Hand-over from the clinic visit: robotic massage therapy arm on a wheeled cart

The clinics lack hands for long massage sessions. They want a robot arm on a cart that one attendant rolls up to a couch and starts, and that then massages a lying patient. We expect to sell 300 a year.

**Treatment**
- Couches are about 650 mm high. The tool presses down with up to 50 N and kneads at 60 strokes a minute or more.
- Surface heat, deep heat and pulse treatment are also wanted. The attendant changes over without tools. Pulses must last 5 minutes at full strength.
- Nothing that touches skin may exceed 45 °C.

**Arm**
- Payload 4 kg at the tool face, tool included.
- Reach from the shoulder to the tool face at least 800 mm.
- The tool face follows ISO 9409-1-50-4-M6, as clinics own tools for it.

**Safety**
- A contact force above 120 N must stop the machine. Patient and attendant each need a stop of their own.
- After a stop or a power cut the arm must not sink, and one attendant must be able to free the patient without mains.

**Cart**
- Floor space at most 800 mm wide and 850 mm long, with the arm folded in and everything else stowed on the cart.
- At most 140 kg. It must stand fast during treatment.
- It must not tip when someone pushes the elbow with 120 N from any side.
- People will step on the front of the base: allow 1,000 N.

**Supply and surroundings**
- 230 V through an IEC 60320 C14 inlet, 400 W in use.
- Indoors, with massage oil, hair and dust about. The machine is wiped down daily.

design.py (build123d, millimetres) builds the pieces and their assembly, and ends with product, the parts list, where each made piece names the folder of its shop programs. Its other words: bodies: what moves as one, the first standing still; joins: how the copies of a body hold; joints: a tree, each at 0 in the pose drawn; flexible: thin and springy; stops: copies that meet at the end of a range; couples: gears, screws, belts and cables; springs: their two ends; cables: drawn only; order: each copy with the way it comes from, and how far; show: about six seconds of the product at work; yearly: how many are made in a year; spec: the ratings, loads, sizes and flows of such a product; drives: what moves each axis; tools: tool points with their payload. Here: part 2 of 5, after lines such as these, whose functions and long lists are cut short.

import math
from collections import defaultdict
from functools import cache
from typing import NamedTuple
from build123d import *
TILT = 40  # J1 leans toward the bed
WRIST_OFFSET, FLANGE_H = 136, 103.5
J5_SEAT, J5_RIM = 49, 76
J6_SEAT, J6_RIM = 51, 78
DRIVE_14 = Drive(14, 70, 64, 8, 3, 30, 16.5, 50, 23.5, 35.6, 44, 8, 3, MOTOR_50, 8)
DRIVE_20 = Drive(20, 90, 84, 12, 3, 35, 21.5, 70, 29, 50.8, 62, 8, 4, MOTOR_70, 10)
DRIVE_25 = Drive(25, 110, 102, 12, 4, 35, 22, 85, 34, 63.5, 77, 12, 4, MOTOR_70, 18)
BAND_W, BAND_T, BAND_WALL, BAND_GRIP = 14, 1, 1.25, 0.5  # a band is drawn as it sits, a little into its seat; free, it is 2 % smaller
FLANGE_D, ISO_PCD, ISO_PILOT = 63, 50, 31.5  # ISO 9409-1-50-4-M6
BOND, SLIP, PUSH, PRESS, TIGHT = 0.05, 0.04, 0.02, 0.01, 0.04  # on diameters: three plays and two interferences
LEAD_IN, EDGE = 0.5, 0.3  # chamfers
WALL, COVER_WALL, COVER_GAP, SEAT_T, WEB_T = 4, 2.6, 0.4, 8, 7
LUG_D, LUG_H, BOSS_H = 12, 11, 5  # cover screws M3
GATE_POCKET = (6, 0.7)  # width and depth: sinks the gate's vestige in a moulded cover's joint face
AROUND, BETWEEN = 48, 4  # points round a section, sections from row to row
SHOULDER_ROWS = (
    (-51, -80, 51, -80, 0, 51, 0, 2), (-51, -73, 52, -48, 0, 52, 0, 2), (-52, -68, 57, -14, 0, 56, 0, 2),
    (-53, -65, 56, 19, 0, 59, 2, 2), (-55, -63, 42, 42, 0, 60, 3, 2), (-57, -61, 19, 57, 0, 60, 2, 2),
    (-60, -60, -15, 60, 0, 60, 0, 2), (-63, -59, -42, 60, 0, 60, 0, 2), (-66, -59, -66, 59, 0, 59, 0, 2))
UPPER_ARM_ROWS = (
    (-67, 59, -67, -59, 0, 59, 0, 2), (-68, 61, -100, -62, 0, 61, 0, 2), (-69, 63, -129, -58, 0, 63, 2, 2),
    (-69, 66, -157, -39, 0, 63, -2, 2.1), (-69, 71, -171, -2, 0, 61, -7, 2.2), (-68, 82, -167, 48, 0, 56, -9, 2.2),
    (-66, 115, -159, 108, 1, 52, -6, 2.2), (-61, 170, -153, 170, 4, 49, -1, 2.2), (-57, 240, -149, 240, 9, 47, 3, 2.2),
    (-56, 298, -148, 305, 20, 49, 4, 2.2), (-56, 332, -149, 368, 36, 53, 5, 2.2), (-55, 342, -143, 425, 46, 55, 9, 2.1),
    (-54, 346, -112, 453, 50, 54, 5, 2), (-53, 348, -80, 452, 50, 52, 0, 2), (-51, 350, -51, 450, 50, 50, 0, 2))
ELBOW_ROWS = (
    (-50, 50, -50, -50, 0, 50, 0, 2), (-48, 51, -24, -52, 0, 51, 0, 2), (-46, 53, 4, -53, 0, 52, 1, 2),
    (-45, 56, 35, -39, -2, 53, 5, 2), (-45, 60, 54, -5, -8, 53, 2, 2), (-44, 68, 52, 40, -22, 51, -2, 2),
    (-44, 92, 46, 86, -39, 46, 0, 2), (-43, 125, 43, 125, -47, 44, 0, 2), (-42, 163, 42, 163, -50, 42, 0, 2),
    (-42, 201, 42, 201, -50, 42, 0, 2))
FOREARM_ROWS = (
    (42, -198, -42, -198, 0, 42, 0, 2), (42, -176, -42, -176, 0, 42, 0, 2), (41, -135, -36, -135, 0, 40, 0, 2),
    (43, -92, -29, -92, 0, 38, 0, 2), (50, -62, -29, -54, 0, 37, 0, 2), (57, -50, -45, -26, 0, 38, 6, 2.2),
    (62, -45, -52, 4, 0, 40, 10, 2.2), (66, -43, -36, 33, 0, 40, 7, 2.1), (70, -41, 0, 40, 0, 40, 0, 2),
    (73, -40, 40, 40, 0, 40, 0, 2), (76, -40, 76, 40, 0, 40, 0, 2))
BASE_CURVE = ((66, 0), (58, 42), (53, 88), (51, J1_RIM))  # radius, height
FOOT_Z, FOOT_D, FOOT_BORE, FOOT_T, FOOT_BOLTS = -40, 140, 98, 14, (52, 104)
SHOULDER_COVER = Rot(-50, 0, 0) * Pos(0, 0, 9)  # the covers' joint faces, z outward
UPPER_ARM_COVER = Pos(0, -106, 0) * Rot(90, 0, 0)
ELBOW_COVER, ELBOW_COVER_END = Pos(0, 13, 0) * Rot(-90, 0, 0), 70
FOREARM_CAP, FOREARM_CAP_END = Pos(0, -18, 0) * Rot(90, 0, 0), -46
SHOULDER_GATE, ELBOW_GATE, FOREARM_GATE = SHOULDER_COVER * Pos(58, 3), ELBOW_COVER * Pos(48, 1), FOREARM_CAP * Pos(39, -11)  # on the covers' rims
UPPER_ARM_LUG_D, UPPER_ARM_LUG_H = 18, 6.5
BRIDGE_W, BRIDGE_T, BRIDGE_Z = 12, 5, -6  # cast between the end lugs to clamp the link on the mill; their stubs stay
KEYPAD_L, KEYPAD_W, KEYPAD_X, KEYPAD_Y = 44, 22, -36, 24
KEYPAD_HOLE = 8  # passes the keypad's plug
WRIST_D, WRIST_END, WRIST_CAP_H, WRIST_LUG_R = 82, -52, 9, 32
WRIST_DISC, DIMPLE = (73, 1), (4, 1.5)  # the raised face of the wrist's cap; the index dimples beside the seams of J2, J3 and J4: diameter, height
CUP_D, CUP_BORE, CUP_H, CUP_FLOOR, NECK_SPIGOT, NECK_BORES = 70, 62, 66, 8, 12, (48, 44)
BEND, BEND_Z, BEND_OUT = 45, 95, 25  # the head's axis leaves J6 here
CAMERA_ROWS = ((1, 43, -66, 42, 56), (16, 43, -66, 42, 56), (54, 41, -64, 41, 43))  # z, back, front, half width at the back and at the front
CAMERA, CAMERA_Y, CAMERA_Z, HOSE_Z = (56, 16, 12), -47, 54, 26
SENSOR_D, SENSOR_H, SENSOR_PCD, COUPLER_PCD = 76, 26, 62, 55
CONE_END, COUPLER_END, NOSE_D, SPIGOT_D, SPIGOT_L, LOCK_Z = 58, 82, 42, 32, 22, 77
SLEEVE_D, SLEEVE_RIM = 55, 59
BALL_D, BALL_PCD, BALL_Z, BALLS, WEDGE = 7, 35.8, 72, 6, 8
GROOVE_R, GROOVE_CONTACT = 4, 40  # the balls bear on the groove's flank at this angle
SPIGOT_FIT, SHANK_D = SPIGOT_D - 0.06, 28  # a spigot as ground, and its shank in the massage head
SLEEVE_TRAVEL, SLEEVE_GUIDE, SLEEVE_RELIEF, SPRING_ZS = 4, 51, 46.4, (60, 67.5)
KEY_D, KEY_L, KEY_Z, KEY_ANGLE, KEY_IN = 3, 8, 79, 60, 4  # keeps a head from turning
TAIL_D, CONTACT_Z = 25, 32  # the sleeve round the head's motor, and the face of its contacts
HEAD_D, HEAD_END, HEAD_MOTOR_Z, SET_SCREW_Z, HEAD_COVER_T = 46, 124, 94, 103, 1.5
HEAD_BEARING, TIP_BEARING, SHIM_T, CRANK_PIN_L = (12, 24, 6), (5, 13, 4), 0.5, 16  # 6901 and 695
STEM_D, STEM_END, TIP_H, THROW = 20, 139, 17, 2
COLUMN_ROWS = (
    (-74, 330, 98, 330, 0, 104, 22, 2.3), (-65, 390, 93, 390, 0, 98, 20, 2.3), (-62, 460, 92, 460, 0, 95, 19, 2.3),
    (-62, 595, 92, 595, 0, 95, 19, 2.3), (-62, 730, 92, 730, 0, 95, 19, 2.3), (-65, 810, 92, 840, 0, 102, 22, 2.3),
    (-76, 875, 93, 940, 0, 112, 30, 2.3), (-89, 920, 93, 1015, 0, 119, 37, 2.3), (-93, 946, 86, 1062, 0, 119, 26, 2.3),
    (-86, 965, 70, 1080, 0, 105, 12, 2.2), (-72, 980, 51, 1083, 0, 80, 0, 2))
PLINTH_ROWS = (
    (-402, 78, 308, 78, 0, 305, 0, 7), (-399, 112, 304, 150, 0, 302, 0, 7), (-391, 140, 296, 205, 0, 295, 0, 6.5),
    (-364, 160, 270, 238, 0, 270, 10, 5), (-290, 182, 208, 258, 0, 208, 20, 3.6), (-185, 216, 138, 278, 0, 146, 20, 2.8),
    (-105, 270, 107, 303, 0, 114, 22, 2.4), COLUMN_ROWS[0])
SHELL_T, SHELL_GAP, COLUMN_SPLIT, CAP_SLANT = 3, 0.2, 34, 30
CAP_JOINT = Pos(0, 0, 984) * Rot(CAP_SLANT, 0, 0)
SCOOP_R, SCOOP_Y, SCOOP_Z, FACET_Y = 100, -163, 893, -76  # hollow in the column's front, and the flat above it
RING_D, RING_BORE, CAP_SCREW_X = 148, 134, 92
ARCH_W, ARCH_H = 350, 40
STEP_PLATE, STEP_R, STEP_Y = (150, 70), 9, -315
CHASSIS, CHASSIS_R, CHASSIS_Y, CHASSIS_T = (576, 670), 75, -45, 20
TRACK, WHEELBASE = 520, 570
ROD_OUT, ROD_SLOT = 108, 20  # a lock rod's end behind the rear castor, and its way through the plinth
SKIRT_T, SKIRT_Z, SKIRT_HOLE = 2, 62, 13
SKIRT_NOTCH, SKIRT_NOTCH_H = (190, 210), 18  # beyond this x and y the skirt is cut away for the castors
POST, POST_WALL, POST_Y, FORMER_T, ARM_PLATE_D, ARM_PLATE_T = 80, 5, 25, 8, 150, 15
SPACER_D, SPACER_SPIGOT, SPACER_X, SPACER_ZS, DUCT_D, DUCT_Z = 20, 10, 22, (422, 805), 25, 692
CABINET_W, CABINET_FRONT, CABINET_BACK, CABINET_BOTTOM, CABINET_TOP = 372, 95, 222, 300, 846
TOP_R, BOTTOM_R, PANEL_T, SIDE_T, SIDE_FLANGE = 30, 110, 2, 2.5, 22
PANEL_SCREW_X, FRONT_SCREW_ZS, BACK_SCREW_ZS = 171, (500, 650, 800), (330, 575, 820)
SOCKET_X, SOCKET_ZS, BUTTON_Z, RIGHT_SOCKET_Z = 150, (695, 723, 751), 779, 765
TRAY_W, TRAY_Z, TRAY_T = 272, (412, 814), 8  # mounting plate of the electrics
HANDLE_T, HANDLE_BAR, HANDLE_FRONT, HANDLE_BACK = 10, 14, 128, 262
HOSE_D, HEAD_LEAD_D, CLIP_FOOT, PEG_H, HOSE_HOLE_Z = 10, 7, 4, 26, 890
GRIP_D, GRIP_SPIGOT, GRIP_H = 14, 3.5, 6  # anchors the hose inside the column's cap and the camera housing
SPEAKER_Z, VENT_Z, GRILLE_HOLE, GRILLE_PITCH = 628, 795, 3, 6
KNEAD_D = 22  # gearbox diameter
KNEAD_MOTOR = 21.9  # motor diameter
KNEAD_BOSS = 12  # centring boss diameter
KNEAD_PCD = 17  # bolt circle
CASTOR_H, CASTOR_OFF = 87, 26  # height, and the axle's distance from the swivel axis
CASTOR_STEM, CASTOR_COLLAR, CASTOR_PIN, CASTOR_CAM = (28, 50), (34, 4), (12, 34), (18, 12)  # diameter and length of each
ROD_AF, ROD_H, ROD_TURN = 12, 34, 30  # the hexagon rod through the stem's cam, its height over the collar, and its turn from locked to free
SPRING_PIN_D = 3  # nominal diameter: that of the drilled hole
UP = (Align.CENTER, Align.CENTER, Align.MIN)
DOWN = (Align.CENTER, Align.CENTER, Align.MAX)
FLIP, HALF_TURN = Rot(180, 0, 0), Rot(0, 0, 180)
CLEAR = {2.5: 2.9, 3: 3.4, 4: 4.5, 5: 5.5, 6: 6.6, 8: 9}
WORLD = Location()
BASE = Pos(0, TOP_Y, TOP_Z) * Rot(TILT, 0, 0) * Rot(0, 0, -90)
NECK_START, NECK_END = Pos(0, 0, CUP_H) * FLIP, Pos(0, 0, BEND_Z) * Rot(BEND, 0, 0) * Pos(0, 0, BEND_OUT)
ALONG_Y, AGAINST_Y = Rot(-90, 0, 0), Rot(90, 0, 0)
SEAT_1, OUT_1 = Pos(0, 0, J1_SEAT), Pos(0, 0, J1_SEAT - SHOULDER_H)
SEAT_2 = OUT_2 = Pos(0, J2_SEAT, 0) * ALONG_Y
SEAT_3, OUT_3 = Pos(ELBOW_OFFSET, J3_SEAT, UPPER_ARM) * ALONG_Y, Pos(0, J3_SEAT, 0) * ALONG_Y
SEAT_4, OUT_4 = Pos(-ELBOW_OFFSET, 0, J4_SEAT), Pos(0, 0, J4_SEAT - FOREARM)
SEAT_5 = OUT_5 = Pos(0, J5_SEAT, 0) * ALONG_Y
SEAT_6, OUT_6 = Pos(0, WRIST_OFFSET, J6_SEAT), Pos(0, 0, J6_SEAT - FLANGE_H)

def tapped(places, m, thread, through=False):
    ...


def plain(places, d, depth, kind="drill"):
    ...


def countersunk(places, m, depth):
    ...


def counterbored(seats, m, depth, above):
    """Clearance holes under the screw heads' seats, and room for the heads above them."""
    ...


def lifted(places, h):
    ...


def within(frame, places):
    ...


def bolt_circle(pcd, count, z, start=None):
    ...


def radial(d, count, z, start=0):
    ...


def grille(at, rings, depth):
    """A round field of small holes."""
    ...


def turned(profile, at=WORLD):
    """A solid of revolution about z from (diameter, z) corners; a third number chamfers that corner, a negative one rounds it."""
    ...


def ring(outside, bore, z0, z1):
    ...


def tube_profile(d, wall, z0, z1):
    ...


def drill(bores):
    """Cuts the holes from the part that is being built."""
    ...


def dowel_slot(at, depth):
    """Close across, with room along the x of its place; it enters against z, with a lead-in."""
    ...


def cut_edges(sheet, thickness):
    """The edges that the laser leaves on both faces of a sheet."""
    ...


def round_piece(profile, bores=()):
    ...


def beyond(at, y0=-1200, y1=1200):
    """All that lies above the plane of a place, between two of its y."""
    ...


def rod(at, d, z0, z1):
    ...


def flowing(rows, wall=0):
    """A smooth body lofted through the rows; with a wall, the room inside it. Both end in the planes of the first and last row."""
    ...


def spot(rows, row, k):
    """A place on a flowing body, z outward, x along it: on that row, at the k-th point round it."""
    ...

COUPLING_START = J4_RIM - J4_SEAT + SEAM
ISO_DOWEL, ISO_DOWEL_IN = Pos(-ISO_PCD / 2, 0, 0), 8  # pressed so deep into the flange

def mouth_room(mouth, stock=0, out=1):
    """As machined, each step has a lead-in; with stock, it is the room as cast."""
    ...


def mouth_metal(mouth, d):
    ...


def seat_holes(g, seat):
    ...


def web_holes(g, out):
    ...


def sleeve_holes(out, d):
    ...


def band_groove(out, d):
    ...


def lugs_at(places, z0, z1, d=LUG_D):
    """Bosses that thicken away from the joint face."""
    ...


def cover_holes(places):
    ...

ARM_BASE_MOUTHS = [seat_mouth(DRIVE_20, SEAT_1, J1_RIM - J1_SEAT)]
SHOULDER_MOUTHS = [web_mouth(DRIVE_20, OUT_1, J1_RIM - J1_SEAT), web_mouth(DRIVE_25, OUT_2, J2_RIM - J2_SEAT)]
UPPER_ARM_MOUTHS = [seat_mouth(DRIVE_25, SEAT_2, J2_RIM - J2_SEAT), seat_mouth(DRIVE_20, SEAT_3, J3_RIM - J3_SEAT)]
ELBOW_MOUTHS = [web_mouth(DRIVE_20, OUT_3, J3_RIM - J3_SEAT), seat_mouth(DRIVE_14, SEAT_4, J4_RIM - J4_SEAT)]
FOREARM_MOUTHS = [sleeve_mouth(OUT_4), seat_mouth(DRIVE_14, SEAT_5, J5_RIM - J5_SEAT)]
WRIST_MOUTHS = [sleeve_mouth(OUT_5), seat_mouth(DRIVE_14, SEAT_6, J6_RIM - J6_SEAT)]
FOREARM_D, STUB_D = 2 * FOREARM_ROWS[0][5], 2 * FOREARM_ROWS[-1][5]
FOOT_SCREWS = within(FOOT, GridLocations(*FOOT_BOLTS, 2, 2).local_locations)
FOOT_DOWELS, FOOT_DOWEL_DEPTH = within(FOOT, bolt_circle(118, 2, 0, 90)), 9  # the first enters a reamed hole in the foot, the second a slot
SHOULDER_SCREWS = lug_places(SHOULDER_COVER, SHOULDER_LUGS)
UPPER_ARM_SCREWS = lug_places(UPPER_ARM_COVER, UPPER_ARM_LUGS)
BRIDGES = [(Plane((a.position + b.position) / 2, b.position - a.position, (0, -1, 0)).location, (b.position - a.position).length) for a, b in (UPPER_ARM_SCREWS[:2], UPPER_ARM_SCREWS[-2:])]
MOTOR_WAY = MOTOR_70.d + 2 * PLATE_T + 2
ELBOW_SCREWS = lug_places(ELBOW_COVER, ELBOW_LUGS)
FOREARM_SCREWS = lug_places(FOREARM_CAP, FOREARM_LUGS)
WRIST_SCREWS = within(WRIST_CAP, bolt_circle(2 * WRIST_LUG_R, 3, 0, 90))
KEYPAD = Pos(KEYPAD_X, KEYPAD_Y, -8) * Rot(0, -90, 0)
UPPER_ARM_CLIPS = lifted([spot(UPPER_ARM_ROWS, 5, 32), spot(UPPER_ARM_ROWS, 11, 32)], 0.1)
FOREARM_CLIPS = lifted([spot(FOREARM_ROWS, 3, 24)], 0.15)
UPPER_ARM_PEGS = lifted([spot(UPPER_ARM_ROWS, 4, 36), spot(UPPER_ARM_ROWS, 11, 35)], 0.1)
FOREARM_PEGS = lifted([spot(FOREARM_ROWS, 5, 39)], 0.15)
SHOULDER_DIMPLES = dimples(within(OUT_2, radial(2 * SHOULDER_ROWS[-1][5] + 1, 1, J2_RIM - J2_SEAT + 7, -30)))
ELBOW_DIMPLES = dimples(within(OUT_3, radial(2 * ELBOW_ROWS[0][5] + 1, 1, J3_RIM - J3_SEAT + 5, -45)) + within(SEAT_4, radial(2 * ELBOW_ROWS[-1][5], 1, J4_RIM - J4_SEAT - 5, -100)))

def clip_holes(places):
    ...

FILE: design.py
def arm_base_body(wall=0):
    (r0, _), (r1, top) = BASE_CURVE[0], BASE_CURVE[-1]
    foot = (FOOT_BORE if wall else FOOT_D) / 2
    with BuildPart() as body:
        with BuildSketch(Plane.XZ):
            with BuildLine():
                Spline(*[(r - wall, z) for r, z in BASE_CURVE])
                Polyline((r1 - wall, top), (0, top), (0, FOOT_Z), (foot, FOOT_Z), (foot, FOOT_Z + FOOT_T), (r0 - wall, FOOT_Z + FOOT_T + 8), (r0 - wall, 0))
            make_face()
        revolve(axis=Axis.Z)
    return body.part.solid()


def arm_base_room():
    return arm_base_body(WALL).cut(mouth_metal(ARM_BASE_MOUTHS[0], 130))


def arm_base_holes():
    return seat_holes(DRIVE_20, SEAT_1) + tapped(FOOT_SCREWS, 8, 17) + plain(FOOT_DOWELS[:1], 6, FOOT_DOWEL_DEPTH, "ream")


@cache
def make_arm_base():
    with BuildPart() as link:
        add(arm_base_body())
        add(arm_base_room(), mode=Mode.SUBTRACT)
        add(mouth_room(ARM_BASE_MOUTHS[0]), mode=Mode.SUBTRACT)
        add(dowel_slot(FOOT_DOWELS[1], FOOT_DOWEL_DEPTH), mode=Mode.SUBTRACT)
        drill(arm_base_holes())
    return link.part


def shoulder_room(lug_d=LUG_D):
    return flowing(SHOULDER_ROWS, WALL).cut(*[mouth_metal(m, 150) for m in SHOULDER_MOUTHS]).cut(*lugs_at(SHOULDER_SCREWS, -LUG_H, 4, lug_d))


def shoulder_holes():
    return web_holes(DRIVE_20, OUT_1) + web_holes(DRIVE_25, OUT_2) + tapped(SHOULDER_SCREWS, 3, 6.5)


@cache
def make_shoulder():
    with BuildPart() as link:
        add(flowing(SHOULDER_ROWS))
        add(shoulder_room(), mode=Mode.SUBTRACT)
        add(beyond(SHOULDER_COVER), mode=Mode.SUBTRACT)
        add([mouth_room(m) for m in SHOULDER_MOUTHS], mode=Mode.SUBTRACT)
        drill(shoulder_holes() + SHOULDER_DIMPLES)
    return link.part


def screw_pocket(at):
    """A moulded counterbore for M3, with draft."""
    return turned([(0, -1), (CLEAR[3], -1), (CLEAR[3] + 0.2, BOSS_H), (6.4, BOSS_H), (8, 50), (0, 50)], at)


def gate_pocket(at):
    width, depth = GATE_POCKET
    with BuildPart() as pocket:
        with BuildSketch(Plane.XY.offset(-depth)):
            Rectangle(width + 2, width)
        extrude(amount=2 * depth, taper=10)
    return pocket.part.solid().moved(at)


def link_cover(rows, opening, screws, gate):
    with BuildPart() as cover:
        add(flowing(rows) & opening)
        add(cover_room(rows, screws), mode=Mode.SUBTRACT)
        add([screw_pocket(at) for at in screws], mode=Mode.SUBTRACT)
        add(gate_pocket(gate), mode=Mode.SUBTRACT)
    return cover.part


def cover_room(rows, screws):
    return flowing(rows, COVER_WALL).cut(*lugs_at(screws, -4, 60))


@cache
def make_shoulder_cover():
    return link_cover(SHOULDER_ROWS, beyond(SHOULDER_COVER), SHOULDER_SCREWS, SHOULDER_GATE)


def upper_arm_lugs(z0, z1, d):
    """Those beside J3 give way to its motor."""
    motor = rod(SEAT_3, MOTOR_WAY + UPPER_ARM_LUG_D - d, -110, 0)
    return [lug.cut(motor) for lug in lugs_at(UPPER_ARM_SCREWS, z0, z1, d)]


def upper_arm_bridges():
    return [Solid.make_box(span, BRIDGE_W, BRIDGE_T, Plane((-span / 2, -BRIDGE_W / 2, BRIDGE_Z))).moved(at) for at, span in BRIDGES]


def upper_arm_room(lug_d=UPPER_ARM_LUG_D):
    ribs = [Solid.make_box(200, 50, WALL, Plane((-100, -82, z))) for z in (135, 205, 275)]
    return flowing(UPPER_ARM_ROWS, WALL).cut(*[mouth_metal(m, m[1][0][0] + 14) for m in UPPER_ARM_MOUTHS], *ribs).cut(*upper_arm_lugs(-UPPER_ARM_LUG_H, 4, lug_d))


def upper_arm_holes():
    return seat_holes(DRIVE_25, SEAT_2) + seat_holes(DRIVE_20, SEAT_3) + tapped(UPPER_ARM_SCREWS, 3, UPPER_ARM_LUG_H, True)


@cache
def make_upper_arm():
    with BuildPart() as link:
        add(flowing(UPPER_ARM_ROWS))
        add(upper_arm_room(), mode=Mode.SUBTRACT)
        add([stub for bridge, seat in zip(upper_arm_bridges(), (SEAT_2, SEAT_3)) for stub in (bridge - rod(seat, MOTOR_WAY, -110, 0)).solids()])
        add(beyond(UPPER_ARM_COVER), mode=Mode.SUBTRACT)
        add([mouth_room(m) for m in UPPER_ARM_MOUTHS], mode=Mode.SUBTRACT)
        drill(upper_arm_holes())
    return link.part


def upper_arm_cover_room(lug_d=UPPER_ARM_LUG_D):
    return flowing(UPPER_ARM_ROWS, WALL).cut(*upper_arm_lugs(-4, 60, lug_d))


@cache
def make_upper_arm_cover():
    with BuildPart() as cover:
        add(flowing(UPPER_ARM_ROWS) & beyond(UPPER_ARM_COVER))
        add(upper_arm_cover_room(), mode=Mode.SUBTRACT)
        drill(cover_holes(UPPER_ARM_SCREWS) + clip_holes(UPPER_ARM_CLIPS + UPPER_ARM_PEGS))
    return cover.part


def elbow_room(lug_d=LUG_D):
    return flowing(ELBOW_ROWS, WALL).cut(*[mouth_metal(m, 102) for m in ELBOW_MOUTHS]).cut(*lugs_at(ELBOW_SCREWS, -LUG_H, 4, lug_d))


def elbow_holes():
    return web_holes(DRIVE_20, OUT_3) + seat_holes(DRIVE_14, SEAT_4) + tapped(ELBOW_SCREWS, 3, 6.5)


@cache
def make_elbow():
    with BuildPart() as link:
        add(flowing(ELBOW_ROWS))
        add(elbow_room(), mode=Mode.SUBTRACT)
        add(beyond(ELBOW_COVER, -ELBOW_COVER_END), mode=Mode.SUBTRACT)
        add([mouth_room(m) for m in ELBOW_MOUTHS], mode=Mode.SUBTRACT)
        drill(elbow_holes() + ELBOW_DIMPLES)
    return link.part


@cache
def make_elbow_cover():
    return link_cover(ELBOW_ROWS, beyond(ELBOW_COVER, COVER_GAP - ELBOW_COVER_END), ELBOW_SCREWS, ELBOW_GATE)


def forearm_room(lug_d=LUG_D):
    pad = Solid.make_box(KEYPAD_L + 8, KEYPAD_W + 8, 12, Plane((-KEYPAD_L / 2 - 4, -KEYPAD_W / 2 - 4, -WALL))).moved(KEYPAD)
    return flowing(FOREARM_ROWS, WALL).cut(mouth_metal(FOREARM_MOUTHS[0], 100), mouth_metal(FOREARM_MOUTHS[1], 79), pad).cut(*lugs_at(FOREARM_SCREWS, -LUG_H, 4, lug_d))


def forearm_holes():
    return sleeve_holes(OUT_4, FOREARM_D) + seat_holes(DRIVE_14, SEAT_5) + tapped(FOREARM_SCREWS, 3, 6.5) + clip_holes(FOREARM_CLIPS + FOREARM_PEGS) + plain([KEYPAD * Pos(-15, 0)], KEYPAD_HOLE, 6)


@cache
def make_forearm():
    with BuildPart() as link:
        add(flowing(FOREARM_ROWS))
        add(forearm_room(), mode=Mode.SUBTRACT)
        add(beyond(FOREARM_CAP, FOREARM_CAP_END), mode=Mode.SUBTRACT)
        add([*(mouth_room(m) for m in FOREARM_MOUTHS), band_groove(OUT_4, FOREARM_D)], mode=Mode.SUBTRACT)
        with BuildSketch(Plane(KEYPAD)):
            SlotOverall(KEYPAD_L, KEYPAD_W)
        extrude(amount=10, mode=Mode.SUBTRACT)
        drill(forearm_holes())
    return link.part


@cache
def make_forearm_cap():
    return link_cover(FOREARM_ROWS, beyond(FOREARM_CAP, FOREARM_CAP_END + COVER_GAP), FOREARM_SCREWS, FOREARM_GATE)


@cache
def make_keypad():
    with BuildPart() as pad:
        with BuildSketch():
            SlotOverall(KEYPAD_L - 2, KEYPAD_W - 2)
        extrude(amount=1)
        with GridLocations(12, 0, 3, 1):
            Cylinder(4, 1.6, align=UP)
    return pad.part


@cache
def wrist_body(wall=0):
    band = COUPLING_START + BAND_W
    with BuildPart() as body:
        add(rod(Pos(0, WRIST_OFFSET) * Rot(0, 0, 90), WRIST_D - 2 * wall, WRIST_END, J6_RIM))
        stub = [(STUB_D, COUPLING_START), (STUB_D, band + 1), (STUB_D - 10, WRIST_OFFSET - J5_SEAT)]
        add(turned([(0, COUPLING_START), *[(d - 2 * wall, z) for d, z in stub], (0, stub[-1][1])], OUT_5 * Rot(0, 0, 90)))
        if not wall:
            fillet(body.edges().filter_by(GeomType.BSPLINE), 2.5)
    return body.part.solid()


def wrist_room():
    return wrist_body(WALL).cut(*[mouth_metal(m, 90) for m in WRIST_MOUTHS]).cut(*lugs_at(WRIST_SCREWS, -LUG_H, 4))


def wrist_holes():
    return sleeve_holes(OUT_5, STUB_D) + seat_holes(DRIVE_14, SEAT_6) + tapped(WRIST_SCREWS, 3, 6.5)


@cache
def make_wrist():
    with BuildPart() as link:
        add(wrist_body())
        add(wrist_room(), mode=Mode.SUBTRACT)
        add([*(mouth_room(m) for m in WRIST_MOUTHS), band_groove(OUT_5, STUB_D)], mode=Mode.SUBTRACT)
        drill(wrist_holes())
    return link.part


def wrist_cap_profile():
    disc, shoulder = WRIST_DISC[0], WRIST_CAP_H - WRIST_DISC[1]
    return [(54, 0), (WRIST_D, 0, LEAD_IN), (WRIST_D, shoulder, -4), (disc, shoulder), (disc, WRIST_CAP_H, EDGE), (0, WRIST_CAP_H), (0, WRIST_CAP_H - 3), (54, WRIST_CAP_H - 3)]


def wrist_cap_holes():
    return counterbored(bolt_circle(2 * WRIST_LUG_R, 3, BOSS_H, 90), 3, BOSS_H, WRIST_CAP_H - BOSS_H)


@cache
def make_wrist_cap():
    return round_piece(wrist_cap_profile(), wrist_cap_holes())


def band_d(d):
    return d - 2 * BAND_T - BAND_GRIP + 2 * BAND_WALL


@cache
def make_seal_band(d):
    return round_piece(ring(band_d(d), band_d(d) - 2 * BAND_WALL, 0.5, BAND_W - 0.5))


def clip_height(d):
    return CLIP_FOOT + 2 + d / 2


def peg(at, start):
    return rod(at, 3, start, PEG_H).fuse(Solid.make_sphere(2.5).moved(at * Pos(0, 0, PEG_H)))


@cache
def make_hose_clip(d=HOSE_D):
    """An open ring on a screwed foot; the hose runs along x and slides in it. The clip for a head's lead has a peg, by which a thumb opens it."""
    height = clip_height(d)
    with BuildPart() as clip:
        with BuildSketch(Plane.YZ):
            with Locations((0, height)):
                Circle(d / 2 + 3.5)
                Rectangle(10, height, align=(Align.CENTER, Align.MAX))
                Rectangle(0.7 * d if d == HOSE_D else d - 1, height, align=(Align.CENTER, Align.MIN), mode=Mode.SUBTRACT)
                Circle(d / 2 + 0.6, mode=Mode.SUBTRACT)
        extrude(amount=5, both=True)
        if d == HEAD_LEAD_D:
            add(peg(Pos(0, d / 2 + 2.3), height))
        drill(counterbored([Pos(0, 0, CLIP_FOOT)], 3, CLIP_FOOT, 5))
    return clip.part


# ================================================================ tool: camera housing, bent neck, force sensor, coupler, massage head
NECK_SCREWS = radial(CUP_D, 4, CUP_H - NECK_SPIGOT / 2, 45)
HOUSING_DOWEL, *HOUSING_SCREWS = (radial(CUP_D, 1, z, 90)[0] for z in (32, 22, 42))
CUP_WAY, CUP_WAY_D = radial(CUP_D, 1, HOSE_Z, 35)[0], 12  # for the leads
HOUSING_BOSS = 4  # under those screws' heads
HOSE_ENTRY = Pos(40, 34, HOSE_Z) * Rot(0, 0, 50) * Rot(0, 90, 0)
CAMERA_SEAT = Pos(0, CAMERA_Y, CAMERA_Z - CAMERA[2])
HOSE_GRIP, HOUSING_PEG = HOSE_ENTRY * Pos(0, 0, -7), Pos(43, 0, 40) * Rot(0, 90, 0)


def tool_cup_profile():
    """The pilot, four M6 and the dowel's slot fit ISO 9409-1-50-4-M6."""
    return [(22, -4), (ISO_PILOT - SLIP, -4, LEAD_IN), (ISO_PILOT - SLIP, 0), (CUP_D, 0, LEAD_IN), (CUP_D, CUP_H, 0.3), (CUP_BORE + SLIP, CUP_H, LEAD_IN), (CUP_BORE + SLIP, CUP_FLOOR), (22, CUP_FLOOR)]


def tool_cup_holes():
    return (plain(within(FLIP, bolt_circle(ISO_PCD, 4, 0)), CLEAR[6], CUP_FLOOR) + countersunk(lifted(NECK_SCREWS, -0.3), 4, 5)
            + tapped(HOUSING_SCREWS, 4, 5, True) + plain([HOUSING_DOWEL], KEY_D, 6, "ream") + plain([CUP_WAY], CUP_WAY_D, 7))


@cache
def make_tool_cup():
    with BuildPart() as cup:
        add(turned(tool_cup_profile()))
        add(dowel_slot(ISO_DOWEL * FLIP, CUP_FLOOR), mode=Mode.SUBTRACT)
        drill(tool_cup_holes())
    return cup.part


def neck_rows():
    radius = 50
    start = BEND_Z - radius * math.tan(math.radians(BEND / 2))
    frames = [Pos(0, 0, CUP_H), *(Pos(0, -radius, start) * Rot(BEND * k / 4, 0, 0) * Pos(0, radius, 0) for k in (1, 2, 3)), NECK_END]
    rows = []
    for k, frame in enumerate(frames):
        r = (CUP_D + (SENSOR_D - CUP_D) * k / 4) / 2
        inner, outer = (frame * Pos(0, -r)).position, (frame * Pos(0, r)).position
        rows.append((inner.Y, inner.Z, outer.Y, outer.Z, 0, r, 0, 2))
    return tuple(rows)


def neck_room():
    return flowing(neck_rows(), 10).cut(rod(NECK_END, 90, -13, 5)).fuse(rod(NECK_END, NECK_BORES[1], -14, 0), rod(NECK_START, NECK_BORES[0], -1, NECK_SPIGOT))


def neck_holes():
    return tapped(within(NECK_END, bolt_circle(SENSOR_PCD, 4, 0, 0)), 4, 9) + tapped(lifted(NECK_SCREWS, (CUP_BORE - CUP_D) / 2), 4, 7.5, True)


@cache
def make_neck():
    with BuildPart() as neck:
        add(flowing(neck_rows()))
        add(rod(NECK_START, CUP_BORE, 0, NECK_SPIGOT))
        add(neck_room(), mode=Mode.SUBTRACT)
        drill(neck_holes())
    return neck.part


def camera_body(wall=0):
    with BuildPart() as body:
        for (z, back, front, narrow, wide), inward in zip(CAMERA_ROWS, (wall, 0, -wall)):
            with BuildSketch(Plane.XY.offset(z + inward)) as row:
                Polygon((wide - wall, front + wall), (narrow - wall, back - wall), (wall - narrow, back - wall), (wall - wide, front + wall), align=None)
                fillet(row.vertices().group_by(Axis.Y)[0], 14 - wall)
                fillet(row.vertices().group_by(Axis.Y)[-1], 24 - wall)
        loft(ruled=True)
    return body.part.solid()


@cache
def make_camera_housing():
    """Two screws draw its saddle onto the cup, and a dowel fixes the camera's place."""
    length, width, height = CAMERA
    pocket = Solid.make_box(length + 5, width + 5, height + 3, Plane((-length / 2 - 2.5, -width / 2 - 2.5, -3))).moved(CAMERA_SEAT)
    saddle = Solid.make_box(60, 26, 20, Plane((-30, -13, -6))).moved(HOUSING_DOWEL)
    room = camera_body(COVER_WALL).cut(pocket, saddle, rod(HOSE_GRIP, GRIP_D + 8, -1, 12))
    belt = Pos(0, 0, CAMERA_ROWS[1][0])
    seam = rod(belt, 200, -0.4, 0.4).fuse(Solid.make_box(0.8, 100, CAMERA_Z, Plane((-0.4, 0, 0))).moved(belt)).cut(camera_body(0.6))  # all round, and down the back
    with BuildPart() as housing:
        add(camera_body())
        fillet(housing.edges().group_by(Axis.Z)[0], 2)
        add([peg(HOUSING_PEG, -2), turned([(0, -3), (9, -3), (3.4, PEG_H - 4), (0, PEG_H - 4)], HOUSING_PEG)])
        add([room, seam], mode=Mode.SUBTRACT)
        Hole(CUP_D / 2 + 0.2)
        with Locations(CAMERA_SEAT):
            Box(length + 0.4, width + 0.4, height + 1, align=UP, mode=Mode.SUBTRACT)
        drill(counterbored(lifted(HOUSING_SCREWS, HOUSING_BOSS), 4, 5, 10) + plain(lifted([HOUSING_DOWEL], 9), KEY_D + 0.1, 10)
              + plain(lifted([HOSE_ENTRY], 4), GRIP_D, 12, "flat") + plain(lifted([HOSE_GRIP * FLIP], GRIP_H), GRIP_D + 4.6, GRIP_H, "flat") + plain([CAMERA_SEAT * Pos(22, 2)], 9, 4))
    return housing.part


@cache
def make_hose_grip():
    return round_piece([(HOSE_D, -GRIP_H), (GRIP_D + 4, -GRIP_H, 1), (GRIP_D + 4, 0), (GRIP_D - 0.2, 0), (GRIP_D - 0.2, GRIP_SPIGOT, LEAD_IN), (HOSE_D, GRIP_SPIGOT, -1)])


@cache
def make_camera():
    with BuildPart() as camera:
        Box(*CAMERA, align=UP)
        with Locations((0, 0, CAMERA[2])):
            with GridLocations(13, 0, 4, 1):
                Hole(3.5, 0.6)
    return camera.part


def sensor_threads():
    return tapped(bolt_circle(COUPLER_PCD, 4, SENSOR_H), 4, 8, True)


@cache
def make_force_sensor():
    gap = SENSOR_H - 3
    return round_piece([(16, 0), (SENSOR_D, 0, 0.5), (SENSOR_D, gap - 1), (SENSOR_D - 4, gap - 1), (SENSOR_D - 4, gap), (SENSOR_D - 2, gap), (SENSOR_D - 2, SENSOR_H, 0.5),
                        (SPIGOT_D, SENSOR_H), (SPIGOT_D, gap), (16, gap)], counterbored(bolt_circle(SENSOR_PCD, 4, 8, 0), 4, 8, SENSOR_H - 8) + sensor_threads())


def coupler_profile():
    stop, seat = CONE_END - SLEEVE_TRAVEL, SPRING_ZS[0]
    return [(22, SENSOR_H - 2), (SPIGOT_FIT, SENSOR_H - 2, 0.3), (SPIGOT_FIT, SENSOR_H), (63, SENSOR_H), (63, SENSOR_H + 3), (SLEEVE_D - 1, stop), (SLEEVE_GUIDE - 0.1, stop),
            (SLEEVE_GUIDE - 0.1, seat, EDGE), (NOSE_D - 0.1, seat), (NOSE_D - 0.1, COUPLER_END, LEAD_IN), (SPIGOT_D, COUPLER_END, 1), (SPIGOT_D, CONE_END),
            (TAIL_D + 1, CONE_END, 1), (TAIL_D + 1, SENSOR_H), (22, SENSOR_H)]


COUPLER_SCREWS = bolt_circle(COUPLER_PCD, 4, SENSOR_H + 6)
LOCK_SCREWS, LOCK_SCREW_L, LOCK_RUN_OUT = radial(SLEEVE_RIM, 2, LOCK_Z), 10, 2.3


def ball_places(d):
    return radial(d, BALLS, BALL_Z, 180 / BALLS)


def coupler_holes():
    """A lip keeps each ball in its hole; the lock screws' points run in two pockets, and keep the sleeve on."""
    return (counterbored(COUPLER_SCREWS, 4, 6, SPRING_ZS[0] - SENSOR_H - 6) + plain(ball_places(NOSE_D), BALL_D - 0.3, 7) + plain(ball_places(NOSE_D), BALL_D + 0.1, 4.7, "flat")
            + plain(radial(NOSE_D, 2, LOCK_Z - SLEEVE_TRAVEL / 2), 8, 2, "flat"))


@cache
def make_coupler():
    with BuildPart() as coupler:
        add(turned(coupler_profile()))
        with Locations(Rot(0, 0, KEY_ANGLE) * Pos(NOSE_D / 2, 0, KEY_Z - 2)):
            Box(14, KEY_D + 0.1, 6, align=UP, mode=Mode.SUBTRACT)
        drill(coupler_holes())
    return coupler.part


def lock_sleeve_profile():
    slope = 2 * math.tan(math.radians(WEDGE))
    over_balls = BALL_PCD + BALL_D / math.cos(math.radians(WEDGE))
    start, mouth = BALL_Z - (over_balls - NOSE_D) / slope, over_balls + slope
    return [(SLEEVE_GUIDE, CONE_END, EDGE), (SLEEVE_D, CONE_END, LEAD_IN), (SLEEVE_D, LOCK_Z - 4), (SLEEVE_RIM, LOCK_Z - 4, 1), (SLEEVE_RIM, COUPLER_END, 1), (SLEEVE_RELIEF, COUPLER_END),
            (SLEEVE_RELIEF, BALL_Z + 2.5), (mouth, BALL_Z + 1), (NOSE_D, start), (NOSE_D, SPRING_ZS[1], EDGE), (SLEEVE_GUIDE, SPRING_ZS[1])]


def lock_sleeve_holes():
    """Each thread lies under a counterbore for the screw's run-out."""
    return plain(LOCK_SCREWS, 5, LOCK_RUN_OUT, "flat") + tapped(lifted(LOCK_SCREWS, -LOCK_RUN_OUT), 4, (SLEEVE_RIM - SLEEVE_RELIEF) / 2 - LOCK_RUN_OUT + 0.2, True)


@cache
def make_lock_sleeve():
    return round_piece(lock_sleeve_profile(), lock_sleeve_holes())


@cache
def make_lock_ball():
    with BuildPart() as ball:
        Sphere(BALL_D / 2)
    return ball.part


@cache
def make_sleeve_spring():
    low, high = SPRING_ZS
    folds = [(NOSE_D + (1, 6.4)[k % 2], low + k * (high - low) / 5) for k in range(6)]
    return round_piece([*folds, *((d + 1.6, z) for d, z in reversed(folds))])


@cache
def make_contact_block():
    """Its two sprung pins are drawn pressed in by 1.5, as a head leaves them"""
    with BuildPart() as block:
        add(turned([(0, SENSOR_H), (TAIL_D + 0.9, SENSOR_H, LEAD_IN), (TAIL_D + 0.9, CONTACT_Z - 2), (0, CONTACT_Z - 2)]))
        with Locations(*bolt_circle(10, 2, CONTACT_Z, 0)):
            Cylinder(1, 2, align=DOWN)
    return block.part


def lock_screw_profile():
    """Stays in the sleeve; its head is the knob by which the sleeve is pulled back."""
    return [(0, -LOCK_SCREW_L), (2.9, -LOCK_SCREW_L, 0.3), (2.9, 3 - LOCK_SCREW_L), (4, 3.5 - LOCK_SCREW_L), (4, 0), (9, 0), (9, 6, 1), (0, 6)]


def lock_screw_holes():
    """Across the head, for a tommy pin"""
    return plain(radial(9, 1, 3), 2.5, 9)


@cache
def make_lock_screw():
    return round_piece(lock_screw_profile(), lock_screw_holes())


HEAD_SEAT = HEAD_END - HEAD_COVER_T - 2 * HEAD_BEARING[2]
SPIGOT_END = COUPLER_END - SPIGOT_L
TAIL_ZS = (CONTACT_Z + 1, SPIGOT_END + 6)
KEY = radial(SPIGOT_D, 1, KEY_Z, KEY_ANGLE)[0]


def ball_groove(coupler=WORLD):
    """In a head's spigot: the diameter of its centre, its z and its radius."""
    lift, angle = GROOVE_R - BALL_D / 2, math.radians(GROOVE_CONTACT)
    return BALL_PCD + 2 * lift * math.cos(angle), (coupler * Pos(0, 0, BALL_Z + lift * math.sin(angle))).position.Z, GROOVE_R


def key_hole(coupler=WORLD):
    return plain([coupler * KEY], KEY_D, 7, "ream")


def grooved_piece(profile, bores, groove):
    d, z, r = groove
    with BuildPart() as piece:
        add(turned(profile))
        with Locations((0, 0, z)):
            Torus(d / 2, r, mode=Mode.SUBTRACT)
        drill(bores)
    return piece.part


def head_spigot_profile():
    bore, end = KNEAD_D + 0.6, HEAD_MOTOR_Z - 1
    return [(bore, TAIL_ZS[1]), (TAIL_D + 0.1, TAIL_ZS[1]), (TAIL_D + 0.1, SPIGOT_END, EDGE), (SPIGOT_FIT, SPIGOT_END, 1.5), (SPIGOT_FIT, COUPLER_END),
            (SHANK_D + TIGHT, COUPLER_END, -0.5), (SHANK_D + TIGHT, end, LEAD_IN), (bore, end)]


@cache
def make_head_spigot():
    return grooved_piece(head_spigot_profile(), key_hole(), ball_groove())


def head_body_profile():
    seat = HEAD_BEARING[1] - PRESS
    return [(SHANK_D, COUPLER_END, LEAD_IN), (HEAD_D, COUPLER_END, LEAD_IN), (HEAD_D, HEAD_END, -3), (seat, HEAD_END, EDGE), (seat, HEAD_SEAT),
            (22, HEAD_SEAT), (22, HEAD_MOTOR_Z + 3), (KNEAD_BOSS + BOND, HEAD_MOTOR_Z + 3), (KNEAD_BOSS + BOND, HEAD_MOTOR_Z), (SHANK_D, HEAD_MOTOR_Z)]


def head_motor_screws():
    return bolt_circle(KNEAD_PCD, 2, HEAD_MOTOR_Z + 3, 45)


def head_body_holes():
    return plain(head_motor_screws(), CLEAR[2.5], 3) + plain(radial(HEAD_D, 1, SET_SCREW_Z), CLEAR[3], 13)


@cache
def make_head_body():
    return round_piece(head_body_profile(), head_body_holes())


@cache
def make_motor_sleeve():
    return round_piece(tube_profile(TAIL_D, 1, *TAIL_ZS))


@cache
def make_motor_plug():
    """Closes the motor's sleeve; it is soldered to the motor's tabs, and has two flat contacts outside"""
    with BuildPart() as plug:
        add(turned([(0, CONTACT_Z), (TAIL_D, CONTACT_Z, EDGE), (TAIL_D, TAIL_ZS[0]), (TAIL_D - 2.1, TAIL_ZS[0]), (TAIL_D - 2.1, CONTACT_Z + 6, LEAD_IN), (0, CONTACT_Z + 6)]))
        with Locations(*bolt_circle(0.66 * KNEAD_MOTOR, 2, CONTACT_Z + 2, 0)):
            Box(0.5, 0.09 * KNEAD_MOTOR, 4, align=UP, mode=Mode.SUBTRACT)
    return plug.part


SPINDLE_START, SPINDLE_COLLAR = HEAD_MOTOR_Z + 6, HEAD_BEARING[0] + 3
CRANK = Pos(THROW, 0, HEAD_END)


def spindle_profile():
    d, collar = HEAD_BEARING[0], HEAD_END - HEAD_COVER_T
    return [(0, SPINDLE_START), (d - 0.4, SPINDLE_START, LEAD_IN), (d - 0.4, HEAD_SEAT - 1), (d - PUSH, HEAD_SEAT), (d - PUSH, collar), (SPINDLE_COLLAR, collar),
            (SPINDLE_COLLAR, HEAD_END, EDGE), (0, HEAD_END)]


def spindle_holes():
    return plain([Pos(0, 0, SPINDLE_START) * FLIP], 4.02, 8, "ream") + plain([CRANK], TIP_BEARING[0], 9, "ream") + tapped(radial(HEAD_BEARING[0], 1, SET_SCREW_Z), 3, 5.5, True)


@cache
def make_spindle():
    return round_piece(spindle_profile(), spindle_holes())


def crank_pin_profile():
    """Its foot is pressed into the spindle; the tip's bearings slide onto its journal"""
    d, top = TIP_BEARING[0], SHIM_T + 2 * TIP_BEARING[2]
    return [(0, top - CRANK_PIN_L), (d + 2 * PRESS, top - CRANK_PIN_L, LEAD_IN), (d + 2 * PRESS, 0), (d - PUSH, EDGE), (d - PUSH, top, LEAD_IN), (0, top)]


@cache
def make_crank_pin():
    return round_piece(crank_pin_profile())


def bearing_cover_profile():
    """Keeps oil and hair from the spindle; it bears on the outer ring alone."""
    d, bore, low = HEAD_BEARING[1] - 0.08, SPINDLE_COLLAR + 0.6, HEAD_END - HEAD_COVER_T
    return [(bore, low + 0.3), (d - 2, low + 0.3), (d - 2, low), (d, low), (d, HEAD_END), (bore, HEAD_END)]


@cache
def make_bearing_cover():
    return round_piece(bearing_cover_profile())


@cache
def make_washer(bore, outside, thickness):
    return round_piece(ring(outside, bore, 0, thickness))


def tip_stud_profile():
    """Runs free on the crank pin, so that the tip circles on the skin and does not turn on it."""
    seat, floor, top = TIP_BEARING[1] - PRESS, SHIM_T + 2 * TIP_BEARING[2], STEM_END - HEAD_END
    return [(seat, SHIM_T, EDGE), (STEM_D, SHIM_T, LEAD_IN), (STEM_D, top, LEAD_IN), (6.6, top), (6.6, top + 10.5, 1), (0, top + 10.5), (0, floor + 1), (11, floor + 1), (11, floor), (seat, floor)]


@cache
def make_tip_stud():
    return round_piece(tip_stud_profile())


def tip_profile():
    return [(6, 0), (STEM_D, 0), (STEM_D - 1, TIP_H, -5), (0, TIP_H), (0, 11), (5.8, 11)]


@cache
def make_tip():
    return round_piece(tip_profile())


# ================================================================ frame
CHASSIS_TOP = CASTOR_H + CHASSIS_T
CASTORS = [Pos(0, CHASSIS_Y + end * WHEELBASE / 2, CASTOR_H) * side * Pos(TRACK / 2, 0) for side in (HALF_TURN, WORLD) for end in (-1, 1)]  # x outward

STEM_THREAD = radial(CASTOR_STEM[0], 1, CHASSIS_T / 2)[0]
CASTOR_SCREWS = [at * STEM_THREAD * Pos(0, 0, 6) for at in CASTORS]
# Along each side a rod runs through the cams of both castors, to a pedal behind the plinth; however the wheels trail, it locks their rolling and their swivel
CAM = Pos(0, 0, ROD_H) * ALONG_Y
RODS = [Pos(at.position) * CAM for at in CASTORS[1::2]]
ROD_ENDS = (-WHEELBASE - CASTOR_STEM[0] + 6, ROD_OUT)
ROD_PINS = [Pos(0, 0, z) * AGAINST_Y for z in (-CASTOR_STEM[0] / 2 - 2, CASTOR_STEM[0] / 2 + 2, ROD_OUT - 12)]  # two keep the rod in the rear stem, the third keeps the pedal on
FRONT_BLOCK, REAR_BLOCK, BLOCK_R = (STEP_Y, STEP_PLATE[0] + 24, STEP_PLATE[1] + 24), (245, 50, 20), 9  # y, length, width
ARM_PLATE = BASE * Pos(0, 0, FOOT_Z - ARM_PLATE_T)
POST_TOP = ARM_PLATE.position.Z + (POST_Y - ARM_PLATE.position.Y) * math.tan(math.radians(TILT))
POST_BACK = POST_Y + POST / 2
# For welding, two dowels in the chassis and two in the arm plate stand in the post's inner corners, and each former lies on two in its walls
POST_CORNER = 31.3
CHASSIS_DOWELS = [Pos(side * POST_CORNER, POST_Y + side * POST_CORNER, CHASSIS_TOP) for side in (-1, 1)]
PLATE_DOWELS = [Pos((ARM_PLATE.position.Y - POST_Y + POST_CORNER) / math.cos(math.radians(TILT)), side * POST_CORNER) * FLIP for side in (-1, 1)]
FORMER_ZS = (COLUMN_ROWS[2][1], COLUMN_ROWS[4][1])
FORMER_DOWELS = {z: within(Pos(0, POST_Y), radial(POST, 2, z - FORMER_T / 2 - 3)) for z in FORMER_ZS}
WAIST_Z, FORMER_W = COLUMN_ROWS[3][1], 156
REAR_SPOTS = [Pos(0, 0, -WAIST_Z) * spot(COLUMN_ROWS, 3, k) for k in (18, 30)]
MAGNET_D, MAGNET_H = 8, 4
MAGNET_SEATS = [Pos(0, 0, -WAIST_Z) * spot(COLUMN_ROWS, 3, k) * Pos(0, 0, -SHELL_T - 0.15 - MAGNET_H) for k in (2, 0, AROUND - 2)]


def facing_back(x, y, z):
    return Pos(x, y, z) * ALONG_Y


def spacer_places(y):
    return [facing_back(side * SPACER_X, y, z) for z in SPACER_ZS for side in (-1, 1)]


def block_screws(y, length, _):
    return [Pos(side * (length / 2 - BLOCK_R), y, CASTOR_H) * FLIP for side in (-1, 1)]


BLOCK_SCREWS = block_screws(*FRONT_BLOCK) + block_screws(*REAR_BLOCK)


def chassis_holes():
    return (plain(lifted(CASTORS, CHASSIS_T), CASTOR_STEM[0], CHASSIS_T + 1, "flat") + plain(CASTOR_SCREWS, CLEAR[6], 8)
            + plain(BLOCK_SCREWS, CLEAR[5], CHASSIS_T) + plain(CHASSIS_DOWELS, 6, 9, "ream"))


@cache
def make_chassis():
    with BuildPart() as plate:
        with BuildSketch(Plane((0, CHASSIS_Y, CASTOR_H))):
            RectangleRounded(*CHASSIS, CHASSIS_R)
        extrude(amount=CHASSIS_T)
        with Locations(*CASTOR_SCREWS):  # a flat notch for each screw's head
            Box(2 * CHASSIS_T, SKIRT_HOLE + 1, CHASSIS_T, align=UP, mode=Mode.SUBTRACT)
        drill(chassis_holes())
    return plate.part


def lock_rod_holes():
    return plain(lifted(ROD_PINS, ROD_AF / 2), SPRING_PIN_D, ROD_AF)


@cache
def make_lock_rod():
    start, end = ROD_ENDS
    with BuildPart() as bar:
        with BuildSketch(Plane.XY.offset(start)):
            RegularPolygon(ROD_AF / 2, 6, major_radius=False)
        extrude(amount=end - start)
        drill(lock_rod_holes())
    return bar.part


SKIRT_TOP = CHASSIS_TOP + 4
SKIRT_HOLE_ANGLE = math.degrees(math.asin((WHEELBASE / 2 - CHASSIS[1] / 2 + CHASSIS_R) / (CHASSIS_R + SKIRT_T / 2)))  # round the corner, to a castor's screw


@cache
def make_skirt():
    """Half of the band round the chassis."""
    with BuildPart() as skirt:
        with BuildSketch(Plane.XY.offset(SKIRT_Z)):
            RectangleRounded(CHASSIS[0] + 2 * SKIRT_T, CHASSIS[1] + 2 * SKIRT_T, CHASSIS_R + SKIRT_T)
            RectangleRounded(*CHASSIS, CHASSIS_R, mode=Mode.SUBTRACT)
        extrude(amount=SKIRT_TOP - SKIRT_Z)
        split(bisect_by=Plane.XZ.offset(0.5))
        with Locations(*[(side * (SKIRT_NOTCH[0] + CHASSIS_R), -SKIRT_NOTCH[1] - CHASSIS_R, SKIRT_Z) for side in (-1, 1)]):
            Box(2 * CHASSIS_R, 2 * CHASSIS_R, SKIRT_NOTCH_H, align=UP, mode=Mode.SUBTRACT)
        chamfer(cut_edges(skirt, SKIRT_T), EDGE)
        for side in (-1, 1):
            corner = Pos(side * (CHASSIS[0] / 2 - CHASSIS_R), CHASSIS_R - CHASSIS[1] / 2, CASTOR_H)
            drill(plain(within(corner, radial(2 * (CHASSIS_R + SKIRT_T), 1, CHASSIS_T / 2, side * (90 - SKIRT_HOLE_ANGLE) - 90)), SKIRT_HOLE, 2 * SKIRT_T))
    return skirt.part


POST_WAYS = [facing_back(0, POST_BACK, DUCT_Z), Pos(-POST / 2, POST_Y, HOSE_HOLE_Z) * Rot(0, -90, 0)]


def post_holes():
    return (plain(POST_WAYS, DUCT_D, POST_WALL) + plain(spacer_places(POST_BACK), SPACER_SPIGOT, POST_WALL)
            + plain([at for places in FORMER_DOWELS.values() for at in places], 6, POST_WALL + 2, "ream"))


@cache
def make_post():
    with BuildPart() as post:
        with BuildSketch(Plane((0, POST_Y, CHASSIS_TOP))):
            RectangleRounded(POST, POST, 2 * POST_WALL)
            RectangleRounded(POST - 2 * POST_WALL, POST - 2 * POST_WALL, POST_WALL, mode=Mode.SUBTRACT)
        extrude(amount=POST_TOP)
        split(bisect_by=Plane(ARM_PLATE), keep=Keep.BOTTOM)
        drill(post_holes())
    return post.part


def arm_plate_holes():
    up = Pos(0, 0, ARM_PLATE_T - FOOT_Z)
    return (plain([up * at * FLIP for at in FOOT_SCREWS], CLEAR[8], ARM_PLATE_T) + plain([up * at * FLIP for at in FOOT_DOWELS], 6, 8, "ream")
            + tapped(bolt_circle(2 * CAP_SCREW_X, 2, ARM_PLATE_T), 4, ARM_PLATE_T, True) + plain([at * FLIP for at in lifted(PLATE_DOWELS, -ARM_PLATE_T)], 6, ARM_PLATE_T + 2, "ream"))


@cache
def make_arm_plate():
    with BuildPart() as plate:
        with BuildSketch() as outline:
            Circle(ARM_PLATE_D / 2)
            SlotOverall(2 * CAP_SCREW_X + 13, 20, rotation=90)
            fillet([v for v in outline.vertices() if abs(math.hypot(v.X, v.Y) - ARM_PLATE_D / 2) < 0.01 and abs(v.Y) > 1], 8)
            Circle(25, mode=Mode.SUBTRACT)
        extrude(amount=ARM_PLATE_T)
        drill(arm_plate_holes())
    return plate.part


def former_holes():
    return tapped(lifted(REAR_SPOTS, -SHELL_T - 0.15), 4, 9)


@cache
def make_former():
    """A bulkhead on the post that carries the column's shells; the front shell's magnets lie in its notches, and cables pass at its sides."""
    waist = section(flowing(COLUMN_ROWS, SHELL_T + 0.15), Plane.XY.offset(WAIST_Z)).moved(Pos(0, 0, -WAIST_Z))
    with BuildPart() as former:
        with BuildSketch():
            add(waist)
            Rectangle(FORMER_W, 300, mode=Mode.INTERSECT)
            with Locations((0, POST_Y)):
                RectangleRounded(POST + 0.4, POST + 0.4, 2 * POST_WALL, mode=Mode.SUBTRACT)
        extrude(amount=FORMER_T / 2, both=True)
        with Locations(*MAGNET_SEATS):
            Box(2 * FORMER_T, MAGNET_D + 1.6, 2 * MAGNET_H, align=UP, mode=Mode.SUBTRACT)
        drill(former_holes())
    return former.part


def spacer_profile():
    length = CABINET_FRONT - POST_BACK
    return [(0, 1 - POST_WALL), (SPACER_SPIGOT - 0.1, 1 - POST_WALL, LEAD_IN), (SPACER_SPIGOT - 0.1, 0), (SPACER_D, 0, LEAD_IN), (SPACER_D, length, LEAD_IN), (0, length)]


def spacer_holes():
    return tapped([Pos(0, 0, CABINET_FRONT - POST_BACK)], 6, 16)


@cache
def make_spacer():
    return round_piece(spacer_profile(), spacer_holes())


# ================================================================ plinth and column
PLINTH_FRONT, PLINTH_Z = PLINTH_ROWS[0][:2]
ARCH_R = (ARCH_W ** 2 / 4 + ARCH_H ** 2) / (2 * ARCH_H)
CAP_SCREWS = within(BASE, bolt_circle(2 * CAP_SCREW_X, 2, FOOT_Z))
HOSE_EXIT = BASE * Rot(0, 0, -74) * Pos(83, 0, 0)
WINDOW = Pos(0, FACET_Y + 1, 956) * AGAINST_Y
WINDOW_SIZE = (46, 20)


def plinth_body(wall=0):
    return flowing(PLINTH_ROWS, wall)


def step_prism(grow):
    with BuildPart() as prism:
        with BuildSketch(Plane((0, STEP_Y, CHASSIS_TOP))):
            RectangleRounded(STEP_PLATE[0] + 2 * grow, STEP_PLATE[1] + 2 * grow, STEP_R + grow)
        extrude(amount=120)
    return prism.part.solid()


@cache
def make_plinth():
    with BuildPart() as plinth:
        add(plinth_body())
        add(plinth_body(SHELL_T), mode=Mode.SUBTRACT)
        add(rod(facing_back(0, PLINTH_FRONT, PLINTH_Z + ARCH_H - ARCH_R), 2 * ARCH_R, -10, 60), mode=Mode.SUBTRACT)
        add(step_prism(0), mode=Mode.SUBTRACT)
        with Locations(*[at.position + Vector(0, ROD_OUT / 2, ROD_SLOT / 2) for at in RODS]):
            Box(ROD_SLOT, ROD_OUT, 2 * ROD_H, align=DOWN, mode=Mode.SUBTRACT)
    return plinth.part


@cache
def make_step_plate():
    with BuildPart() as plate:
        add(plinth_body() & step_prism(-1))
        add(plinth_body(SHELL_T), mode=Mode.SUBTRACT)
    return plate.part


@cache
def make_block(y, length, width):
    """Bonded under the plinth and screwed to the chassis; the front one bears the whole step plate"""
    with BuildPart() as block:
        with BuildSketch(Plane((0, y, CHASSIS_TOP))):
            RectangleRounded(length, width, BLOCK_R)
        extrude(amount=200)
        add(plinth_body(SHELL_T + 0.1), mode=Mode.INTERSECT)
        add([turned([(0, 0), (4.1, 0), (4.1, -14), (0, -17)], at) for at in lifted(block_screws(y, length, width), -CHASSIS_T)], mode=Mode.SUBTRACT)
    return block.part


@cache
def column_body(wall=0):
    scoop = rod(Pos(0, SCOOP_Y, SCOOP_Z) * Rot(0, 90, 0), 2 * (SCOOP_R + wall), -150, 150)
    return flowing(COLUMN_ROWS, wall).cut(scoop).cut(beyond(Pos(0, FACET_Y + wall, SCOOP_Z) * AGAINST_Y, 0))


COLUMN_SCREWS = [Pos(0, 0, z) * at for z in FORMER_ZS for at in lifted(REAR_SPOTS, -0.2)]


def column_rear_holes():
    return (countersunk(COLUMN_SCREWS, 4, 5) + plain(spacer_places(CABINET_FRONT), SPACER_D + 2, 12)
            + plain([facing_back(0, CABINET_FRONT, DUCT_Z)], DUCT_D, 12))


def column_front_holes():
    return grille(Pos(0, COLUMN_ROWS[3][0], SPEAKER_Z) * AGAINST_Y, 1, SHELL_T + 1)


def column_shell(side, holes):
    with BuildPart() as shell:
        add(column_body() & beyond(Pos(0, COLUMN_SPLIT, 0) * side * Pos(0, 0, SHELL_GAP)))
        add(beyond(CAP_JOINT), mode=Mode.SUBTRACT)
        add(beyond(Pos(0, 0, COLUMN_ROWS[0][1] + 2 * SHELL_GAP) * FLIP), mode=Mode.SUBTRACT)
        add(column_body(SHELL_T), mode=Mode.SUBTRACT)
        drill(holes)
    return shell.part


@cache
def make_column_front():
    return column_shell(AGAINST_Y, column_front_holes())


@cache
def make_column_rear():
    return column_shell(ALONG_Y, column_rear_holes())


@cache
def make_column_cap():
    """Drawn about the arm's base, which stands in its top."""
    back = BASE.inverse()
    room = column_body(SHELL_T).cut(rod(BASE, 300, -4, 20)).cut(*[rod(at, 14, 0, 40) for at in CAP_SCREWS])
    with BuildPart() as cap:
        add(back * (column_body() & beyond(CAP_JOINT * Pos(0, 0, 0.3))))
        add(back * room, mode=Mode.SUBTRACT)
        add(beyond(WORLD), mode=Mode.SUBTRACT)
        add(rod(WORLD, RING_BORE + 4.4, -10, 10), mode=Mode.SUBTRACT)
        with BuildSketch(Plane(back * WINDOW)):
            RectangleRounded(WINDOW_SIZE[0] + 0.6, WINDOW_SIZE[1] + 0.6, 4)
        extrude(amount=10, mode=Mode.SUBTRACT)
        drill(counterbored(within(back, lifted(CAP_SCREWS, 22)), 4, 22, 20) + plain([back * HOSE_EXIT], GRIP_D, 14) + plain([back * WINDOW], 8, 5))
    return cap.part


def trim_ring_profile():
    return [(RING_BORE, -4), (RING_BORE + 4, -4, LEAD_IN), (RING_BORE + 4, 0), (RING_D, 0), (RING_D, 4, -3), (RING_BORE, 4, LEAD_IN)]


@cache
def make_trim_ring():
    return round_piece(trim_ring_profile())


@cache
def make_status_light():
    with BuildPart() as light:
        with BuildSketch():
            RectangleRounded(*WINDOW_SIZE, 4)
        extrude(amount=7)
        fillet(light.edges().group_by(Axis.Z)[-1], 2)
    return light.part


# ================================================================ cabinet
INSIDE_Y = CABINET_FRONT + PANEL_T
TRAY_Y = INSIDE_Y + TRAY_T
BACK_Y = CABINET_BACK - PANEL_T
SIDE_X = CABINET_W / 2 - 1
SIDE_Z = (CABINET_BOTTOM + PANEL_T + 0.3, CABINET_TOP - PANEL_T - 0.3)
SIDE_FRONT_Z, SIDE_BACK_Z = (CABINET_BOTTOM + BOTTOM_R + 20, CABINET_TOP - TOP_R - 6), (CABINET_BOTTOM + 14, CABINET_TOP - 14)
FRONT_SCREWS = [Pos(side * PANEL_SCREW_X, CABINET_FRONT, z) * AGAINST_Y for side in (-1, 1) for z in FRONT_SCREW_ZS]
BACK_SCREWS = [facing_back(side * PANEL_SCREW_X, CABINET_BACK, z) for side in (-1, 1) for z in BACK_SCREW_ZS]
SOCKETS = [Pos(x, CABINET_FRONT, z) * AGAINST_Y for x, z in [*((-SOCKET_X, z) for z in SOCKET_ZS), (SOCKET_X, RIGHT_SOCKET_Z)]]
BUTTON = Pos(-SOCKET_X, CABINET_FRONT, BUTTON_Z) * AGAINST_Y
SOCKET_D = 16
# The patient holds a stop of her own; between treatments it hangs on the cabinet's front, beside the bed
PENDANT_D, PENDANT_L, PENDANT_COLLAR, PENDANT_TOP, PENDANT_LEAD_D = 36, 85, 44, 22, 5
PENDANT, PENDANT_SOCKET = Pos(-122, CABINET_FRONT - 28, 510), Pos(-SOCKET_X, CABINET_FRONT, 430) * AGAINST_Y
HOLSTER_H, HOLSTER_T = 40, 4
HOLSTER_SCREWS = [Pos(-SOCKET_X - 2, CABINET_FRONT, PENDANT.position.Z - z) * AGAINST_Y for z in (9, HOLSTER_H - 9)]
HANDLE_X = CABINET_W / 2 - HANDLE_BAR / 2 - 3
HANDLE_SCREWS = [Pos(side * HANDLE_X, y, CABINET_TOP - PANEL_T) * FLIP for side in (-1, 1) for y in (150, 190)]
SIDE_TOP_Y = (136, 202)  # the flange under the handle
FANS = [facing_back(88, BACK_Y, z) * FLIP for z in (365, 780)]
STOP, INLET = facing_back(138, CABINET_BACK, 690), facing_back(-100, CABINET_BACK, 365)
EARTH, BONDING = facing_back(5, TRAY_Y, 424), facing_back(-126, TRAY_Y, 424)  # for the inlet's earth, and for the panels' leads
EARTH_STUDS = {"Cabinet front": Pos(-140, 190, CABINET_TOP) * FLIP, "Back panel": Pos(-55, CABINET_BACK, 365) * AGAINST_Y,
               "Left side": Pos(-SIDE_X, 165, 440) * Rot(0, 90, 0), "Right side": Pos(SIDE_X, 165, 440) * Rot(0, -90, 0)}
TRANSFORMER, TRANSFORMER_D, TRANSFORMER_H = facing_back(-70, TRAY_Y, 482), 130, 73
